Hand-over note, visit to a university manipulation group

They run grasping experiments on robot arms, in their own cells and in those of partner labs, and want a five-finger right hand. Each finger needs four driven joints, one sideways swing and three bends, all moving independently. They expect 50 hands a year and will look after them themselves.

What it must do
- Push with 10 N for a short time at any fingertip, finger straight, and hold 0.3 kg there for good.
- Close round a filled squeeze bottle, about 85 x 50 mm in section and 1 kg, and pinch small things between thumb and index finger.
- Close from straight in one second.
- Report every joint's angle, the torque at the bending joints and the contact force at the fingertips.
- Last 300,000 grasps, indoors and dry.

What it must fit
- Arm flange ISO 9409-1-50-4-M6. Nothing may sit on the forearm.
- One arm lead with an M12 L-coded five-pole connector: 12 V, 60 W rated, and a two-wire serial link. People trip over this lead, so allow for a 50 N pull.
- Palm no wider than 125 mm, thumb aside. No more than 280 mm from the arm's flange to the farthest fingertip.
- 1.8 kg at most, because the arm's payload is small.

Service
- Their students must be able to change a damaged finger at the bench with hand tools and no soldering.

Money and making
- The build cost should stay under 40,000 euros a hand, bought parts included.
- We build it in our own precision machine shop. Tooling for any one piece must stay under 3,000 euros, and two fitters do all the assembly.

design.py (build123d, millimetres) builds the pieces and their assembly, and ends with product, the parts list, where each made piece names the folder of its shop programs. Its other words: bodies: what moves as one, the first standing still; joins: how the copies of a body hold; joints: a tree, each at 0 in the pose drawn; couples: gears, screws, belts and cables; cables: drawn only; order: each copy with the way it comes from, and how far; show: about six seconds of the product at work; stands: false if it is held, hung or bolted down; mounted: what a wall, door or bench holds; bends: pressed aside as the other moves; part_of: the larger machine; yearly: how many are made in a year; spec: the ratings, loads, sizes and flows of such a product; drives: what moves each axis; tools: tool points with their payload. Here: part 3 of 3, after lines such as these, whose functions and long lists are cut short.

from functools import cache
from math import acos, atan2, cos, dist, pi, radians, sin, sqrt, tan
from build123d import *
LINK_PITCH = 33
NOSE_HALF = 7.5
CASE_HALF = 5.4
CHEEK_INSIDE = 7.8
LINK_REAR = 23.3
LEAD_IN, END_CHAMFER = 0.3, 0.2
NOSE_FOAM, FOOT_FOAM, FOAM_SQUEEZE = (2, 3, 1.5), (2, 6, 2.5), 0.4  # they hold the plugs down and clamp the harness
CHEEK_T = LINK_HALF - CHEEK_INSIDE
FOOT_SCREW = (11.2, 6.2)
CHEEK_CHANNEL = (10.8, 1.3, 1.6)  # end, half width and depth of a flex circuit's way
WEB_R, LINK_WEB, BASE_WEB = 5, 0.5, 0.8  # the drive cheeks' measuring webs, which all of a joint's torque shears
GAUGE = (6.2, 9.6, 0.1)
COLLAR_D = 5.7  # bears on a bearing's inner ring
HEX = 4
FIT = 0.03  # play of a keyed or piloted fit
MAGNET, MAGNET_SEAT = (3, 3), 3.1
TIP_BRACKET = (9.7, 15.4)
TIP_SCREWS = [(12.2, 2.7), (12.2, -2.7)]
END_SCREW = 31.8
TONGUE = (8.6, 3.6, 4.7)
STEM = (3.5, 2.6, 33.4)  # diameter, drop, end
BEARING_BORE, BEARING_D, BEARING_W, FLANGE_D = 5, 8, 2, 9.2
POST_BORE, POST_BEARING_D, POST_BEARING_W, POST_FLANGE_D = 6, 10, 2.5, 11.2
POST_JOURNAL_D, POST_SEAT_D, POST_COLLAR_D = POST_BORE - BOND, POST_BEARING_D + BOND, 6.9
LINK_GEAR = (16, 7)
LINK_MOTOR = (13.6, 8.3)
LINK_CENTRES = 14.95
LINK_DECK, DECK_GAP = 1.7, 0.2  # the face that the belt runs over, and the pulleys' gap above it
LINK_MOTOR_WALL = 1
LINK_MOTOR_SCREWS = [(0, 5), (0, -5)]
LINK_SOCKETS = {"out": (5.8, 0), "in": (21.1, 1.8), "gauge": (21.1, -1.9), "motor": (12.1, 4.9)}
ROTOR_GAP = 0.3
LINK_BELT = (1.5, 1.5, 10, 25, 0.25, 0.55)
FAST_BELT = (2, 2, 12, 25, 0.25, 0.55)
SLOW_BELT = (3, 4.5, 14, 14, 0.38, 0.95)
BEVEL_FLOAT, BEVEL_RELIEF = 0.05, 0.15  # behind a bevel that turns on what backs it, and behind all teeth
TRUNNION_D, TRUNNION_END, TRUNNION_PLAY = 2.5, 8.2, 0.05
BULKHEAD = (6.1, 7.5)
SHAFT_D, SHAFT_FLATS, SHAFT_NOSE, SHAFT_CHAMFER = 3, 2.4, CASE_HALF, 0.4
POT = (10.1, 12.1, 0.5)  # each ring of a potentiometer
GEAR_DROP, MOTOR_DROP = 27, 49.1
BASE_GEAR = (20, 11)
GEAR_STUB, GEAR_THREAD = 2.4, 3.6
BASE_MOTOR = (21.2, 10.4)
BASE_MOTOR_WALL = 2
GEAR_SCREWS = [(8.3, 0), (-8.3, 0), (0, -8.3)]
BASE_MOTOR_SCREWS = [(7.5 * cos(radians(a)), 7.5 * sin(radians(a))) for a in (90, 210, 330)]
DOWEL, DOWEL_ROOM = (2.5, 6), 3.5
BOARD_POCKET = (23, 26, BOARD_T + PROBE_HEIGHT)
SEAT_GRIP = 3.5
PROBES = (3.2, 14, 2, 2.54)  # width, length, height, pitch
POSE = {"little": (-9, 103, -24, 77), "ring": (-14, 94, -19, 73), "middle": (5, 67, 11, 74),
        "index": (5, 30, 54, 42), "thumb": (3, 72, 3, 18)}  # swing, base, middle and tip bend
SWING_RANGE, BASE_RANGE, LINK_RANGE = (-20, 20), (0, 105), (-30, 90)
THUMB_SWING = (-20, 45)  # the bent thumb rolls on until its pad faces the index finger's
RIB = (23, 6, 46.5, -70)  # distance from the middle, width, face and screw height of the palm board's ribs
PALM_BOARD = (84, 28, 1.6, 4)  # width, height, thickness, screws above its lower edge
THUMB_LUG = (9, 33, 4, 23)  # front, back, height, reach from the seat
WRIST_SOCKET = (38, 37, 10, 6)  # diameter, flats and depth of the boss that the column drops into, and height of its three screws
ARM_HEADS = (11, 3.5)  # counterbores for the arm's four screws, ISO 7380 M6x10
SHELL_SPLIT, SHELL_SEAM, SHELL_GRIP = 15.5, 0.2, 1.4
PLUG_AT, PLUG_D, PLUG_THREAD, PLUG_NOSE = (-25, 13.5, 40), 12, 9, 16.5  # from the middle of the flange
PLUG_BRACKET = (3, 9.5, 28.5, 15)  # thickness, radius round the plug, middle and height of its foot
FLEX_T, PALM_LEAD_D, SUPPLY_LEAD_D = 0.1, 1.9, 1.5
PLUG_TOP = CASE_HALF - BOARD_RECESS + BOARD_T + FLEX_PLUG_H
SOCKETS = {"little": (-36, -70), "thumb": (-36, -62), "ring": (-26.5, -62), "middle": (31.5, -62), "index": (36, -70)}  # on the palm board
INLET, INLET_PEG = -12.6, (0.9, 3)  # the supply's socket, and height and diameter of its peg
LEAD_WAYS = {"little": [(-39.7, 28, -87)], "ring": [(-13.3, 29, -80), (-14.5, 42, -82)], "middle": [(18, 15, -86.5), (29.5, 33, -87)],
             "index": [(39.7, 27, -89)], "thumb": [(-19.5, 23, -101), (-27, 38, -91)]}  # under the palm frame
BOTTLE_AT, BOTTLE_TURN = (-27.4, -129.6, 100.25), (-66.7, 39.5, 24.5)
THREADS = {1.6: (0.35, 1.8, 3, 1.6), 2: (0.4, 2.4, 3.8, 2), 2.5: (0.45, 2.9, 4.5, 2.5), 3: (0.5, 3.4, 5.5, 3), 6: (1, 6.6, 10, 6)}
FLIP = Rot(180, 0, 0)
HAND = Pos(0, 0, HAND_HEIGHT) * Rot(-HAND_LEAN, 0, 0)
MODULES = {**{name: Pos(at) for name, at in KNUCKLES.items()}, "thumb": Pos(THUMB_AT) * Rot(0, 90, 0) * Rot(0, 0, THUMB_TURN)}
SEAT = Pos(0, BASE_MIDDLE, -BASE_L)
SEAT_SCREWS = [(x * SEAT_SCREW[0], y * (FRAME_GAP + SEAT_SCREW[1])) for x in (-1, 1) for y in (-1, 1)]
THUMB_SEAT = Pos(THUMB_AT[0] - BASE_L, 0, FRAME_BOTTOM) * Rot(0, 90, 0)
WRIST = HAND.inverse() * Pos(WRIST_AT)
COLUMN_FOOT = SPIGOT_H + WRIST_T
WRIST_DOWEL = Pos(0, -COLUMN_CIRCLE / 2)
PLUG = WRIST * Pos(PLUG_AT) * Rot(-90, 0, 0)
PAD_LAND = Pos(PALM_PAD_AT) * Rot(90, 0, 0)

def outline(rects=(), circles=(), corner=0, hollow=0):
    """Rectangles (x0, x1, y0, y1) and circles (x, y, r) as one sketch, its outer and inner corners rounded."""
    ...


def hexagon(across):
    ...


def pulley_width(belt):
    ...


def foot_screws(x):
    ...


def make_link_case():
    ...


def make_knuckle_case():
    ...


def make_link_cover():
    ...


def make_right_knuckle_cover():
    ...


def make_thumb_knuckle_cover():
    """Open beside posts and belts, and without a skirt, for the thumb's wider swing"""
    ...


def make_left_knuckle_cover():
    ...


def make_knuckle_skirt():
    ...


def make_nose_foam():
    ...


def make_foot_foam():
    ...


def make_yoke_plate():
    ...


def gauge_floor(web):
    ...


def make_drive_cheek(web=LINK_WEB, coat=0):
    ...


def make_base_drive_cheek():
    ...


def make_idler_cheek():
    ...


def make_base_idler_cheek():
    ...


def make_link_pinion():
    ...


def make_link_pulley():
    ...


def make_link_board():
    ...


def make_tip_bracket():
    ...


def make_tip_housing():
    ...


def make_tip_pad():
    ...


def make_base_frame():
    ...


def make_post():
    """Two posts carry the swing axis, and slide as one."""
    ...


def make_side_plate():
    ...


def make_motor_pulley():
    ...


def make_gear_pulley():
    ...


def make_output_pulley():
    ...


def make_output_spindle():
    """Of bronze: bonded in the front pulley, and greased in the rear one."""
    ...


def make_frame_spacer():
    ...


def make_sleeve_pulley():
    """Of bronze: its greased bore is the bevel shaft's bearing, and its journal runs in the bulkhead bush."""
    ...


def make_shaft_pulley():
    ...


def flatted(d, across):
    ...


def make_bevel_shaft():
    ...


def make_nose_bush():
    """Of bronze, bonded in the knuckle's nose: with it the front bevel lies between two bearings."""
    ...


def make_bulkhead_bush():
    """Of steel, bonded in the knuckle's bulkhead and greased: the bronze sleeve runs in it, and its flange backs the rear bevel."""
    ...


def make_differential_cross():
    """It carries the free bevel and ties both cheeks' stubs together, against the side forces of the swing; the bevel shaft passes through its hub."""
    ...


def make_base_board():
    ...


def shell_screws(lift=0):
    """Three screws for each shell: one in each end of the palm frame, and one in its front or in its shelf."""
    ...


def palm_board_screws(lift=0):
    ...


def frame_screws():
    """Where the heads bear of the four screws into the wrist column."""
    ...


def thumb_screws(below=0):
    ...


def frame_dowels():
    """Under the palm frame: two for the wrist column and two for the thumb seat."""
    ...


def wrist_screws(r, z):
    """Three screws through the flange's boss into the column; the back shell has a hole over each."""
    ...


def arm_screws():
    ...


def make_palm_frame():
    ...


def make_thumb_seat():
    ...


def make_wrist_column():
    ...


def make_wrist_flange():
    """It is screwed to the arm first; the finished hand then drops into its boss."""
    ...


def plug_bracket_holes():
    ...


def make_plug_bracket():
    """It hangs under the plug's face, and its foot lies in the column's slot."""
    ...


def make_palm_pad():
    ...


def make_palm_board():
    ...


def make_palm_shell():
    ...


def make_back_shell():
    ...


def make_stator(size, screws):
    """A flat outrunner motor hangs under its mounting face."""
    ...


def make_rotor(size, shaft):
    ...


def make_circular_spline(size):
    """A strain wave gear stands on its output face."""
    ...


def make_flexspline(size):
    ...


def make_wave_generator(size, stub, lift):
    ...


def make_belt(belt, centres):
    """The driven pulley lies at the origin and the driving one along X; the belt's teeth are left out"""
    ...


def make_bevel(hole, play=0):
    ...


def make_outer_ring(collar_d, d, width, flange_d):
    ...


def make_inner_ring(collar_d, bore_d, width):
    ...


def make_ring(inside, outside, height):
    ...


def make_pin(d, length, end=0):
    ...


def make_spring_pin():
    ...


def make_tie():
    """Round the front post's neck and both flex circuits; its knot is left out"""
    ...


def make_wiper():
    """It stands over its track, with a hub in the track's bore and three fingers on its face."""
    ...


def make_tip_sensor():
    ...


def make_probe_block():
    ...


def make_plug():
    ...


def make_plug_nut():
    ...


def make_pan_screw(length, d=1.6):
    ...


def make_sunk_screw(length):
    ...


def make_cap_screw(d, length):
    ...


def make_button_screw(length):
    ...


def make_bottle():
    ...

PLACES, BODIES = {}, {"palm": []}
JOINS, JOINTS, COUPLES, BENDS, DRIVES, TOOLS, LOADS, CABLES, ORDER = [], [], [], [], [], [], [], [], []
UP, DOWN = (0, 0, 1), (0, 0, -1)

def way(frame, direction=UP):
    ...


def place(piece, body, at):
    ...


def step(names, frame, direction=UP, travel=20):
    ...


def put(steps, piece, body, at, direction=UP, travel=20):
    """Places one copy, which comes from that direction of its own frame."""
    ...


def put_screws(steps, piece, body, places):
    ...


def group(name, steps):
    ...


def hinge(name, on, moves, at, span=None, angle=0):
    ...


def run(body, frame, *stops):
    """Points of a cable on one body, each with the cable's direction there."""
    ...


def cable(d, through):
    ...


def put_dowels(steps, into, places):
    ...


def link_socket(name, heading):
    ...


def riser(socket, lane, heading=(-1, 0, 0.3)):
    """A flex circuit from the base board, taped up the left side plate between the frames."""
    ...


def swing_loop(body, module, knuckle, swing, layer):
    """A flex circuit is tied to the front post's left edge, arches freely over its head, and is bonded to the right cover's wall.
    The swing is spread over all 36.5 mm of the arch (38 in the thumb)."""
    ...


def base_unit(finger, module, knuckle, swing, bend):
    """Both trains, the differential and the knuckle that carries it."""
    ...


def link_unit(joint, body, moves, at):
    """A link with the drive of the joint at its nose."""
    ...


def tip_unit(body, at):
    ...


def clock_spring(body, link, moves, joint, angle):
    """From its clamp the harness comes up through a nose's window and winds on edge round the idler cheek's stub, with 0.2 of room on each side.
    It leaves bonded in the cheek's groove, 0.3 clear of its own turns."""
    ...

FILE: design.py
def finger_module(finger):
    """One finger, built aside; gives its group."""
    module = HAND * MODULES[finger]
    swing, *bends = POSE[finger]
    angles = [bends[0] - 90, *bends[1:]]  # the knuckle lies square to the base unit
    bodies = [f"{finger} {part}" for part in ("knuckle", "first link", "second link", "tip")]
    joints = [f"{finger} {part}" for part in ("base", "middle", "tip")]
    links, cheeks = [module * Rot(0, swing, 0) * Plane.YZ.location], []
    hinge(f"{finger} swing", "palm", bodies[0], module * Rot(-90, 0, 0), THUMB_SWING if finger == "thumb" else SWING_RANGE, swing)
    for k in range(3):
        hinge(joints[k], bodies[k], bodies[k + 1], links[k], LINK_RANGE if k else BASE_RANGE, bends[k])
        cheeks.append(links[k] * Rot(0, 0, angles[k]))
        links.append(cheeks[k] * Pos(-LINK_PITCH, 0))
    steps, rings, socket, wiper = base_unit(finger, module, links[0], swing, angles[0])
    harness = (run("palm", module, *riser("harness", -3.5, (-1, 0, 1))) + swing_loop(bodies[0], module, links[0], swing, 1)
               + run(bodies[0], links[0], ((BULKHEAD[1] - 0.5, -0.7, CASE_HALF + FLEX_T), (-1, 0, 0)), ((BULKHEAD[0], -NOSE_FOAM[1] / 2, CASE_HALF + FLEX_T), (-1, -1, 0))))
    rear, floor = LINK_REAR - LINK_PITCH + 1.5 * FLEX_T, CHEEK_INSIDE + CHEEK_CHANNEL[2] - 1.5 * FLEX_T
    for k, (body, at) in enumerate(zip(bodies[1:], cheeks)):
        left, right = at * FLIP * Pos(0, 0, CHEEK_INSIDE), at * Pos(0, 0, CHEEK_INSIDE)
        driver, idler, web = ("Drive cheek", "Idler cheek", LINK_WEB) if k else ("Base drive cheek", "Base idler cheek", BASE_WEB)
        harness += clock_spring(bodies[k], links[k], body, at, angles[k])
        tail = run(body, at, ((-4, 0, GAUGE[2] - CHEEK_INSIDE - gauge_floor(web)), UP), ((-5, 0, -floor), (-1, 0, 0)), ((-8.5, 0, -floor), (-1, 0, 0)), ((rear, 0, -CHEEK_INSIDE), UP))
        if k < 2:
            aside, next_rings, next_socket = link_unit(joints[k + 1], body, bodies[k + 2], links[k + 1])
            PLACES["Link flexspline"][-1] *= Rot(0, 0, angles[k + 1])
            cable(FLEX_T, harness + run(body, at, ((rear, 0, CHEEK_INSIDE), DOWN)) + run(body, links[k + 1], link_socket("in", (-1, 0, 0))))
            cable(FLEX_T, tail + run(body, at, ((rear, LINK_SOCKETS["gauge"][1], CASE_HALF), UP)) + run(body, links[k + 1], link_socket("gauge", (-1, 0, 0))))
            harness = run(body, links[k + 1], ((LINK_SOCKETS["out"][0], -NOSE_FOAM[1] / 2, PLUG_TOP), (0, -1, 0)))
        else:
            aside, tongue = tip_unit(body, at), TONGUE[2] - TIP_BRACKET[1]
            cable(FLEX_T, harness + run(body, at, ((rear, 0, CHEEK_INSIDE), DOWN), ((rear, 0, 3.5), DOWN), ((tongue, 0, 2), (-1, 0, 0))))
            cable(FLEX_T, tail + run(body, at, ((rear, 0, -3.5), UP), ((tongue, 0, -2), (-1, 0, 0))))
        screw = f"Countersunk screw M1.6x{8 if k < 2 else 5}, thread lock"
        for piece, into, cheek_at, ring in ((driver, aside, left, rings[0]), (idler, steps, right, rings[1])):
            bench, bonded = [], [ring]
            cheek = put(bench, piece, body, cheek_at)
            if piece == driver:
                bonded += [put(bench, "Strain gauge", body, cheek_at * Pos(0, 0, gauge_floor(web)) * FLIP), socket] + ([] if k else [wiper])
            else:
                steps.append(step(group(body, aside), left))
                if k:
                    bonded.append(put(bench, "Encoder magnet", body, cheek_at * Pos(0, 0, NOSE_HALF - BEARING_W - CHEEK_INSIDE), DOWN))
                if k < 2:  # a link's rear sockets lie open in its right cover's notch, and this foam then holds their plugs down
                    bonded.append(put(bench, "Foot foam", body, cheek_at * Pos(LINK_SOCKETS["in"][0] - LINK_PITCH, 0) * FLIP))
            into.append(step(group(f"{body} {piece.lower()}", bench), cheek_at))
            put_screws(into, screw, body, [cheek_at * Pos(*p, CHEEK_T) for p in foot_screws(-FOOT_SCREW[0])])
            JOINS.extend([part, cheek, "glue"] for part in bonded)
        rings, socket = next_rings, next_socket
    return group(f"{finger} finger", steps)


def palm_lead(finger, probes):
    """A lead from under a finger's probes, round the palm frame, to its socket on the palm board."""
    (x, z), face = SOCKETS[finger], RIB[2] + PALM_BOARD[2]
    stops = [(p, Vector(q) - Vector(p)) for p, q in zip(LEAD_WAYS[finger], [*LEAD_WAYS[finger][1:], (x, 50, -86)])]
    cable(PALM_LEAD_D, run("palm", probes, ((0, 0, -PROBES[2]), DOWN)) + run("palm", HAND, *stops, ((x, face + (z + 78) / 4, -79), UP), ((x, face + 1, z), UP)))


def supply_leads():
    """Two wires for each pole, from the wrist plug in a slack loop to the palm board's inlet; the thin bus pair lies between them"""
    y, mouth = RIB[2] + PALM_BOARD[2] + 3.7, RIB[3] - PALM_BOARD[3]
    for at in GridLocations(SUPPLY_LEAD_D + 0.1, 0, 4, 1):
        cable(SUPPLY_LEAD_D, run("palm", HAND * at * PLUG, ((0, 0, -PLUG_THREAD), DOWN))
              + run("palm", HAND * at, ((-14.5, 52, -96.5), (0, -1, 0)), ((-13.5, 46.5, -91), UP), ((INLET, y, -79), UP), ((INLET, y, mouth), UP)))

def whole_hand():
    steps, wrist = [], HAND * WRIST
    seat = put(steps, "Palm frame", "palm", HAND)
    put_dowels(steps, seat, [HAND * at for at in frame_dowels()])
    steps.append(step([place("Wrist column", "palm", wrist * Pos(0, 0, COLUMN_FOOT))], HAND, DOWN))
    put_screws(steps, "Cap screw M3x10, thread lock", "palm", [HAND * at for at in frame_screws()])
    put(steps, "Palm board", "palm", HAND * Plane(origin=(0, *RIB[2:]), x_dir=(-1, 0, 0), z_dir=(0, 1, 0)).location)
    put_screws(steps, "Pan screw M2x5, thread lock", "palm", [HAND * at for at in palm_board_screws(PALM_BOARD[2])])
    for finger in ("index", "middle", "little", "ring", "thumb"):
        at = HAND * MODULES[finger] * SEAT
        if finger == "thumb":
            seat = put(steps, "Thumb seat", "palm", HAND * THUMB_SEAT, (1, 0, 0))
            put_screws(steps, "Cap screw M3x10, thread lock", "palm", [HAND * p for p in thumb_screws(THUMB_LUG[2])])
        probes = at * Pos(0, 0, -BOARD_POCKET[2])
        JOINS.append([put(steps, "Spring probe block", "palm", probes, travel=8), seat, "glue"])
        steps.append(step(finger_module(finger), at, travel=100 if finger == "thumb" else 5))
        put_screws(steps, "Cap screw M2x8, thread lock", "palm", [at * Pos(x, y, -SEAT_GRIP) * FLIP for x, y in SEAT_SCREWS])
        palm_lead(finger, probes)
    plug = []
    put(plug, "Plug bracket", "palm", HAND * PLUG)
    put(plug, "Wrist plug", "palm", HAND * PLUG)
    put(plug, "Plug nut", "palm", HAND * PLUG * Pos(0, 0, -PLUG_BRACKET[0]) * FLIP, travel=8)
    steps.append(step(group("wrist plug", plug), HAND * PLUG))
    put_screws(steps, "Cap screw M3x10, thread lock", "palm", [HAND * PLUG * at for at in plug_bracket_holes()])
    supply_leads()

    steps.append(step([place("Back shell", "palm", HAND)], wrist, (0, 1, 0), 80))
    shell = place("Palm shell", "palm", HAND)
    steps.append({"put": [shell], "path": [way(HAND, move) for move in ((0, -36, 0), (0, 0, -12), (-90, 0, -40))]})
    for at in shell_screws(SHELL_GRIP):
        put_screws(steps, "Pan screw M2x5, thread lock", "palm", [HAND * at])
    JOINS.append([put(steps, "Palm pad", "palm", HAND * PAD_LAND, travel=5), shell, "glue"])

    # The flange goes on the arm alone, and the closed hand into its boss
    mount = []
    flange = put(mount, "Wrist flange", "palm", wrist)
    put_dowels(mount, flange, [wrist * WRIST_DOWEL * Pos(0, 0, COLUMN_FOOT)])
    put_screws(mount, "Button screw M6x10, thread lock", "palm", [wrist * Pos(x, y, COLUMN_FOOT - ARM_HEADS[1]) for x, y in arm_screws()])
    steps.append(step(group("wrist flange", mount), wrist, DOWN))
    for at in wrist_screws(WRIST_SOCKET[1] / 2, COLUMN_FOOT + WRIST_SOCKET[3]):
        put_screws(steps, "Cap screw M3x10, thread lock", "palm", [wrist * at])

    steps.append(step([place("Bottle", "palm", Pos(BOTTLE_AT) * Rot(*BOTTLE_TURN))], Pos(), (-1.3, -1.2, -1), 200))
    ORDER.extend(steps)


def copies(piece, shape):
    return [at * shape for at in PLACES[piece]]


whole_hand()
FAST_STUB = BASE_MOTOR_WALL + ROTOR_GAP + pulley_width(FAST_BELT)
LINK_STUB = LINK_MOTOR_WALL + DECK_GAP + pulley_width(LINK_BELT)

if __name__ == "__main__":
    assembly = Compound(children=[
        *copies("Palm frame", make_palm_frame()),  # Palm frame
        *copies("Thumb seat", make_thumb_seat()),  # Thumb seat
        *copies("Wrist column", make_wrist_column()),  # Wrist column
        *copies("Wrist flange", make_wrist_flange()),  # Wrist flange
        *copies("Plug bracket", make_plug_bracket()),  # Plug bracket
        *copies("Palm shell", make_palm_shell()),  # Palm shell
        *copies("Back shell", make_back_shell()),  # Back shell
        *copies("Palm pad", make_palm_pad()),  # Palm pad
        *copies("Palm board", make_palm_board()),  # Palm board
        *copies("Base frame", make_base_frame()),  # Base frame
        *copies("Post", make_post()),  # Post
        *copies("Frame spacer", make_frame_spacer()),  # Frame spacer
        *copies("Side plate", make_side_plate()),  # Side plate
        *copies("Motor pulley", make_motor_pulley()),  # Motor pulley
        *copies("Gear pulley", make_gear_pulley()),  # Gear pulley
        *copies("Output pulley", make_output_pulley()),  # Output pulley
        *copies("Output spindle", make_output_spindle()),  # Output spindle
        *copies("Sleeve pulley", make_sleeve_pulley()),  # Sleeve pulley
        *copies("Shaft pulley", make_shaft_pulley()),  # Shaft pulley
        *copies("Bevel shaft", make_bevel_shaft()),  # Bevel shaft
        *copies("Differential cross", make_differential_cross()),  # Differential cross
        *copies("Base board", make_base_board()),  # Base board
        *copies("Knuckle case", make_knuckle_case()),  # Knuckle case
        *copies("Nose bush", make_nose_bush()),  # Nose bush
        *copies("Bulkhead bush", make_bulkhead_bush()),  # Bulkhead bush
        *copies("Left knuckle cover", make_left_knuckle_cover()),  # Left knuckle cover
        *copies("Right knuckle cover", make_right_knuckle_cover()),  # Right knuckle cover
        *copies("Thumb knuckle cover", make_thumb_knuckle_cover()),  # Thumb knuckle cover
        *copies("Knuckle skirt", make_knuckle_skirt()),  # Knuckle skirt
        *copies("Yoke plate", make_yoke_plate()),  # Yoke plate
        *copies("Link case", make_link_case()),  # Link case
        *copies("Link cover", make_link_cover()),  # Link cover
        *copies("Drive cheek", make_drive_cheek()),  # Drive cheek
        *copies("Idler cheek", make_idler_cheek()),  # Idler cheek
        *copies("Base drive cheek", make_base_drive_cheek()),  # Base drive cheek
        *copies("Base idler cheek", make_base_idler_cheek()),  # Base idler cheek
        *copies("Nose foam", make_nose_foam()),  # Nose foam
        *copies("Foot foam", make_foot_foam()),  # Foot foam
        *copies("Link pinion", make_link_pinion()),  # Link pinion
        *copies("Link pulley", make_link_pulley()),  # Link pulley
        *copies("Link board", make_link_board()),  # Link board
        *copies("Tip bracket", make_tip_bracket()),  # Tip bracket
        *copies("Fingertip housing", make_tip_housing()),  # Fingertip housing
        *copies("Fingertip pad", make_tip_pad()),  # Fingertip pad
        *copies("Base stator", make_stator(BASE_MOTOR, BASE_MOTOR_SCREWS)),  # Base stator
        *copies("Base rotor", make_rotor(BASE_MOTOR, FAST_STUB)),  # Base rotor
        *copies("Link stator", make_stator(LINK_MOTOR, LINK_MOTOR_SCREWS)),  # Link stator
        *copies("Link rotor", make_rotor(LINK_MOTOR, LINK_STUB)),  # Link rotor
        *copies("Base circular spline", make_circular_spline(BASE_GEAR)),  # Base circular spline
        *copies("Base flexspline", make_flexspline(BASE_GEAR)),  # Base flexspline
        *copies("Base wave generator", make_wave_generator(BASE_GEAR, GEAR_STUB, ROTOR_GAP)),  # Base wave generator
        *copies("Link circular spline", make_circular_spline(LINK_GEAR)),  # Link circular spline
        *copies("Link flexspline", make_flexspline(LINK_GEAR)),  # Link flexspline
        *copies("Link wave generator", make_wave_generator(LINK_GEAR, 1.6, DECK_GAP)),  # Link wave generator
        *copies("Fast belt", make_belt(FAST_BELT, MOTOR_DROP - GEAR_DROP)),  # Fast belt
        *copies("Slow belt", make_belt(SLOW_BELT, GEAR_DROP)),  # Slow belt
        *copies("Link belt", make_belt(LINK_BELT, LINK_CENTRES)),  # Link belt
        *copies("Hexagon bevel gear", make_bevel(hexagon(HEX))),  # Hexagon bevel gear
        *copies("Front bevel gear", make_bevel(flatted(SHAFT_D + FIT, SHAFT_FLATS + FIT))),  # Front bevel gear
        *copies("Free bevel gear", make_bevel(outline(circles=[(0, 0, TRUNNION_D / 2)]), BEVEL_FLOAT)),  # Free bevel gear
        *copies("Bearing outer ring", make_outer_ring(COLLAR_D, BEARING_D, BEARING_W, FLANGE_D)),  # Bearing outer ring
        *copies("Bearing inner ring", make_inner_ring(COLLAR_D, BEARING_BORE, BEARING_W)),  # Bearing inner ring
        *copies("Post bearing outer ring", make_outer_ring(POST_COLLAR_D, POST_BEARING_D, POST_BEARING_W, POST_FLANGE_D)),  # Post bearing outer ring
        *copies("Post bearing inner ring", make_inner_ring(POST_COLLAR_D, POST_BORE, POST_BEARING_W)),  # Post bearing inner ring
        *copies("Harness tie", make_tie()),  # Harness tie
        *copies("Spring pin", make_spring_pin()),  # Spring pin
        *copies("Dowel pin 2.5x6", make_pin(*DOWEL, END_CHAMFER)),  # Dowel pin 2.5x6
        *copies("Encoder magnet", make_pin(*MAGNET)),  # Encoder magnet
        *copies("Potentiometer track", make_ring(*POT)),  # Potentiometer track
        *copies("Potentiometer wiper", make_wiper()),  # Potentiometer wiper
        *copies("Strain gauge", make_ring(*GAUGE)),  # Strain gauge
        *copies("Fingertip sensor", make_tip_sensor()),  # Fingertip sensor
        *copies("Spring probe block", make_probe_block()),  # Spring probe block
        *copies("Wrist plug", make_plug()),  # Wrist plug
        *copies("Plug nut", make_plug_nut()),  # Plug nut
        *copies("Pan screw M1.6x3, thread lock", make_pan_screw(3)),  # Pan screw M1.6x3, thread lock
        *copies("Pan screw M1.6x4, thread lock", make_pan_screw(4)),  # Pan screw M1.6x4, thread lock
        *copies("Pan screw M2x5, thread lock", make_pan_screw(5, 2)),  # Pan screw M2x5, thread lock
        *copies("Countersunk screw M1.6x5, thread lock", make_sunk_screw(5)),  # Countersunk screw M1.6x5, thread lock
        *copies("Countersunk screw M1.6x8, thread lock", make_sunk_screw(8)),  # Countersunk screw M1.6x8, thread lock
        *copies("Cap screw M1.6x4, thread lock", make_cap_screw(1.6, 4)),  # Cap screw M1.6x4, thread lock
        *copies("Cap screw M1.6x6, thread lock", make_cap_screw(1.6, 6)),  # Cap screw M1.6x6, thread lock
        *copies("Cap screw M2x8, thread lock", make_cap_screw(2, 8)),  # Cap screw M2x8, thread lock
        *copies("Cap screw M2.5x5, thread lock", make_cap_screw(2.5, 5)),  # Cap screw M2.5x5, thread lock
        *copies("Cap screw M3x10, thread lock", make_cap_screw(3, 10)),  # Cap screw M3x10, thread lock
        *copies("Button screw M6x10, thread lock", make_button_screw(10)),  # Button screw M6x10, thread lock
        *copies("Bottle", make_bottle()),  # Bottle
    ])


def made(names, material, finish):
    return {name: {"folder": name.lower().replace(" ", "_"), "material": material, "finish": finish} for name in names}


def unit(bought, finish, material, **grams):
    return {name.replace("_", " "): {"bought": bought, "finish": finish, "material": material, "grams": g} for name, g in grams.items()}


def threads(spans, male=False, d=1.6, pitch=THREADS[1.6][0]):
    return [{"male": male, "d": d, "pitch": pitch, "from": list(a), "to": list(b)} for a, b in spans]


GREY = "#5a5a5c anodised"
PIECES = {
    **made(["Knuckle case", "Left knuckle cover", "Right knuckle cover", "Thumb knuckle cover", "Yoke plate", "Link case", "Link cover", "Drive cheek", "Idler cheek",
            "Base drive cheek", "Base idler cheek", "Tip bracket", "Fingertip housing", "Base frame", "Side plate", "Wrist flange"], "aluminium 7075-T6", GREY),
    **made(["Palm frame", "Thumb seat", "Wrist column", "Plug bracket", "Frame spacer", "Motor pulley", "Gear pulley", "Link pinion", "Link pulley"], "aluminium 7075-T6", "aluminium"),
    **made(["Output pulley", "Shaft pulley"], "stainless steel 303", "stainless steel"),
    **made(["Bevel shaft", "Differential cross"], "stainless steel 420", "stainless steel"),
    **made(["Post"], "alloy steel 42CrMo4", "blackened steel"),
    **made(["Sleeve pulley", "Output spindle", "Nose bush"], "phosphor bronze", "bronze"),
    **made(["Fingertip pad"], "silicone", "#5a5a5c plastic"),
    **made(["Palm pad"], "rubber", "#505052 rubber"),
    **made(["Nose foam", "Foot foam"], "foam", "black rubber"),
    **made(["Knuckle skirt"], "PET", "#5a5a5c plastic"),
    **made(["Palm shell", "Back shell"], "PA12", "#505052 plastic"),
    **made(["Palm board", "Base board", "Link board"], "FR4", "green plastic"),
    **made(["Bulkhead bush"], "alloy steel 42CrMo4", "blackened steel"),
    **unit("flat brushless motor 21.2 x 10.4, 12 V 3 W, 3.2 mNm, with Hall sensors, ball bearings and flex tail", "steel", "steel", Base_stator=9, Base_rotor=6),
    **unit("flat brushless motor 13.6 x 8.3, 12 V 1.5 W, 1.5 mNm, with Hall sensors, thermistor, ball bearings and flex tail", "steel", "steel", Link_stator=3, Link_rotor=2),
    **unit("strain wave gear 100:1, 20 x 13.4, with input and output bearings", "steel", "steel", Base_circular_spline=10, Base_flexspline=2.5, Base_wave_generator=2.5),
    **unit("strain wave gear 120:1, 16 x 8.6, 0.3 Nm rated, 0.72 peak, with input bearing", "steel", "steel", Link_circular_spline=4.6, Link_flexspline=1.6, Link_wave_generator=1.1),
    **unit("timing belt GT2, 2 mm pitch, 41 teeth, 2 wide", "black rubber", "rubber", Fast_belt=0.2),
    **unit("timing belt 3GT, 3 mm pitch, 32 teeth, 4.5 wide, glass fibre cords, in pairs slit from one sleeve", "black rubber", "rubber", Slow_belt=0.8),
    **unit("timing belt 1.5GT, 1.5 mm pitch, 38 teeth, 1.5 wide", "black rubber", "rubber", Link_belt=0.1),
    **unit("mitre bevel gear, module 0.5, 20 teeth, hardened, hexagon bore 4", "steel", "hardened steel", Hexagon_bevel_gear=0.6),
    **unit("mitre bevel gear, module 0.5, 20 teeth, hardened, bore 3 with four flats", "steel", "hardened steel", Front_bevel_gear=0.8),
    **unit("mitre bevel gear, module 0.5, 20 teeth, hardened, bore 2.5", "steel", "hardened steel", Free_bevel_gear=0.8),
    **unit("flanged ball bearing MF85, 5 x 8 x 2", "steel", "bearing steel", Bearing_outer_ring=0.2, Bearing_inner_ring=0.1),
    **unit("flanged ball bearing MF106, 6 x 10 x 2.5", "steel", "bearing steel", Post_bearing_outer_ring=0.45, Post_bearing_inner_ring=0.2),
    **unit("spring pin ISO 8752 1 x 10", "steel", "spring steel", Spring_pin=0.04),
    **unit("ring potentiometer 10k, 12.1 x 9.4 x 1.4, sprung wiper, with flex tail", "black plastic", "PBT", Potentiometer_track=0.06, Potentiometer_wiper=0.04),
    **unit("strain gauge full bridge 1k, ring of shear grids, balanced to 1 mV/V, with flex tail", "#b5651d plastic", "polyimide", Strain_gauge=0.01),
    **unit("diametric magnet 3 x 3 for a magnetic angle encoder", "nickel", "neodymium", Encoder_magnet=0.16),
    **unit("six-axis force and torque sensor 30 N, with 12-bit converter", "aluminium", "aluminium", Fingertip_sensor=3.5),
    **unit("spring probe connector, 5 poles, 2.54 pitch, 3 A, with flange, 2.9 free and 2.2 working height", "black plastic", "PBT", Spring_probe_block=0.5),
    **unit("lacing tape, braided polyester, 1.2 x 0.25", "black plastic", "PET", Harness_tie=0.01),
    **unit("panel plug M12 L-coded, 5 poles, 16 A", "nickel", "brass", Wrist_plug=11),
    **unit("lock nut M12 x 1", "nickel", "brass", Plug_nut=1.7),
    **{f"Pan screw M1.6x{n}, thread lock": {"bought": f"ISO7045 M1.6x{n}", "finish": "blackened steel"} for n in (3, 4)},
    **{f"Cap screw M1.6x{n}, thread lock": {"bought": f"ISO4762 M1.6x{n}", "finish": "blackened steel"} for n in (4, 6)},
    **{f"Countersunk screw M1.6x{n}, thread lock": {"bought": f"countersunk screw ISO 7046 M1.6 x {n}, cross recess", "finish": "blackened steel", "material": "steel",
                                                    "threads": threads([((0, 0, -0.7), (0, 0, -n))], male=True)} for n in (5, 8)},
    "Cap screw M2x8, thread lock": {"bought": "ISO4762 M2x8", "finish": "blackened steel"},
    "Cap screw M2.5x5, thread lock": {"bought": "ISO4762 M2.5x5", "finish": "blackened steel"},
    "Pan screw M2x5, thread lock": {"bought": "ISO7045 M2x5", "finish": "blackened steel"},
    "Cap screw M3x10, thread lock": {"bought": "ISO4762 M3x10"},
    "Button screw M6x10, thread lock": {"bought": "ISO7380 M6x10", "finish": "blackened steel", "hosted": True},
    "Dowel pin 2.5x6": {"bought": "ISO2338 2.5x6"},
    "Bottle": {"bought": "mustard bottle, empty", "finish": "#d2ac14 plastic", "material": "HDPE", "grams": 45, "prop": True},
}
PIECES["Knuckle skirt"]["flexible"] = True
PIECES["Base stator"]["threads"] = threads([((x, y, 0), (x, y, -2.6)) for x, y in BASE_MOTOR_SCREWS])
PIECES["Link stator"]["threads"] = threads([((x, y, 0), (x, y, -2.6)) for x, y in LINK_MOTOR_SCREWS])
PIECES["Base circular spline"]["threads"] = threads([((x, y, 0), (x, y, GEAR_THREAD)) for x, y in GEAR_SCREWS])
PIECES["Fingertip sensor"]["threads"] = threads([((-u, TONGUE[1] / 2, z), (-u, -TONGUE[1] / 2, z)) for u, z in TIP_SCREWS]
                                                + [((-END_SCREW, STEM[0] / 2 - STEM[1], 0), (-END_SCREW, -STEM[0] / 2 - STEM[1], 0))])
PIECES["Wrist plug"]["threads"] = threads([((0, 0, 0), (0, 0, -PLUG_THREAD))], True, PLUG_D, 1)
PIECES["Plug nut"]["threads"] = threads([((0, 0, 0), (0, 0, 2.5))], False, PLUG_D, 1)


def gesture(seconds, **fingers):
    return {"move": {f"{name} {joint}": angle - drawn for name, angles in fingers.items()
                     for joint, angle, drawn in zip(("swing", "base", "middle", "tip"), angles, POSE[name])}, "seconds": seconds}


product = {
    "name": "Five-finger robot hand",
    "yearly": 50,
    # The links' motors and gears, the bevels' bores, the potentiometers and the fingertip sensors are made to order by their suppliers,
    # and the belts are slit to width; all are listed as bought
    "pieces": PIECES,
    "bodies": BODIES,
    # On bearings, shafts, hexagons and flats, "glue" is a retaining compound that takes up the play and can be pulled apart;
    # on pads it is a rubber adhesive over a primer
    "joins": JOINS,
    # The controller keeps the ranges, and keeps the fingers from each other and from the palm. Each input of a differential
    # runs in a post and in the knuckle, and is listed on the knuckle alone
    "joints": JOINTS,
    "couples": COUPLES,
    # In the last 5 degrees of the swing the slow belts' smooth backs lift a skirt's free edge by 1 mm, with 0.5 N
    "bends": BENDS,
    # Swing and base bend share both base motors and their torque, and each is listed with one of them. Ratings count the losses.
    # TIP_FORCE asks 0.98 N m of the base and 0.65 of the middle joint; at the base's peak each slow belt pulls 90 N
    "drives": DRIVES,
    "tools": TOOLS,
    # Rails: 12 V, 5 A rated and 10 A peak, comes from the arm through the wrist plug (16 A) and the supply lead to the palm board's
    # fuse. The arm's stop button cuts this rail, and with it all drives. Each board makes its own 3.3 V (0.1 A at most)
    # for logic and sensors from it.
    # Each finger takes 12 V (2 A peak, from a fuse of its own), ground, the bridges' enable line and two RS-485 wires through its
    # palm lead and five spring probes (3 A).
    # Base board: two three-phase bridges (5 A) for the base motors (held to 0.45 A each), each by its flex tail with the Hall signals,
    # and a converter for the swing and bend potentiometers, each by its tail.
    # Behind a fuse of 1 A, three flex circuits, 1.5 wide, are the harness to the first and the second link board and to the fingertip's
    # six-axis sensor. Each has two leaves of 0.05, bonded together only at the plugs, with rolled copper of 12 um in the middle of each:
    # supply (1 wide) and enable on one, ground (1 wide) and the RS-485 pair on the other. The bend potentiometer's tail is one such leaf.
    # Link board: one bridge (5 A) for the link's motor (0.5 A peak) by its tail, with the Hall sensors, their supply and the thermistor;
    # the magnetic encoder of the joint at its nose; and the amplifier for the strain gauge in the drive cheek by its tail. The tip's gauge
    # is read by the six-axis sensor's converter. The amplifier's gain of 201 spans 2.4 mV/V each way: peak torque takes 0.6 of it,
    # and the rest is room for the bridge's zero error, which the controller subtracts.
    # There are no brakes and no fan. Every flex circuit ends in a plug and is drawn by its thickness; a palm lead's five wires are drawn as one
    "cables": CABLES,
    "order": ORDER,
    "show": [gesture(1.6, **{name: (POSE[name][0], 10, 5, 5) for name in POSE}),
             gesture(0.8, little=(-20, 0, 0, 0), ring=(-6, 0, 0, 0), middle=(7, 0, 0, 0), index=(20, 0, 0, 0), thumb=(18, 0, 0, 0)),
             gesture(0.8, **{name: (0, 0, 0, 0) for name in POSE}),
             gesture(1.2, **{name: (0, 0, 45, 60) for name in POSE}),
             gesture(0.8, thumb=(THUMB_SWING[1], 75, 10, 10)),
             gesture(1.6, **POSE)],
    "stands": False,
    "mounted": ["Wrist flange-1"],
    "part_of": "robot arm",
    "spec": {"grams": 1500, "volts": 12, "watts": 60, "loads": LOADS, "mates": [["Wrist flange-1", "PCD 50"]]},
}
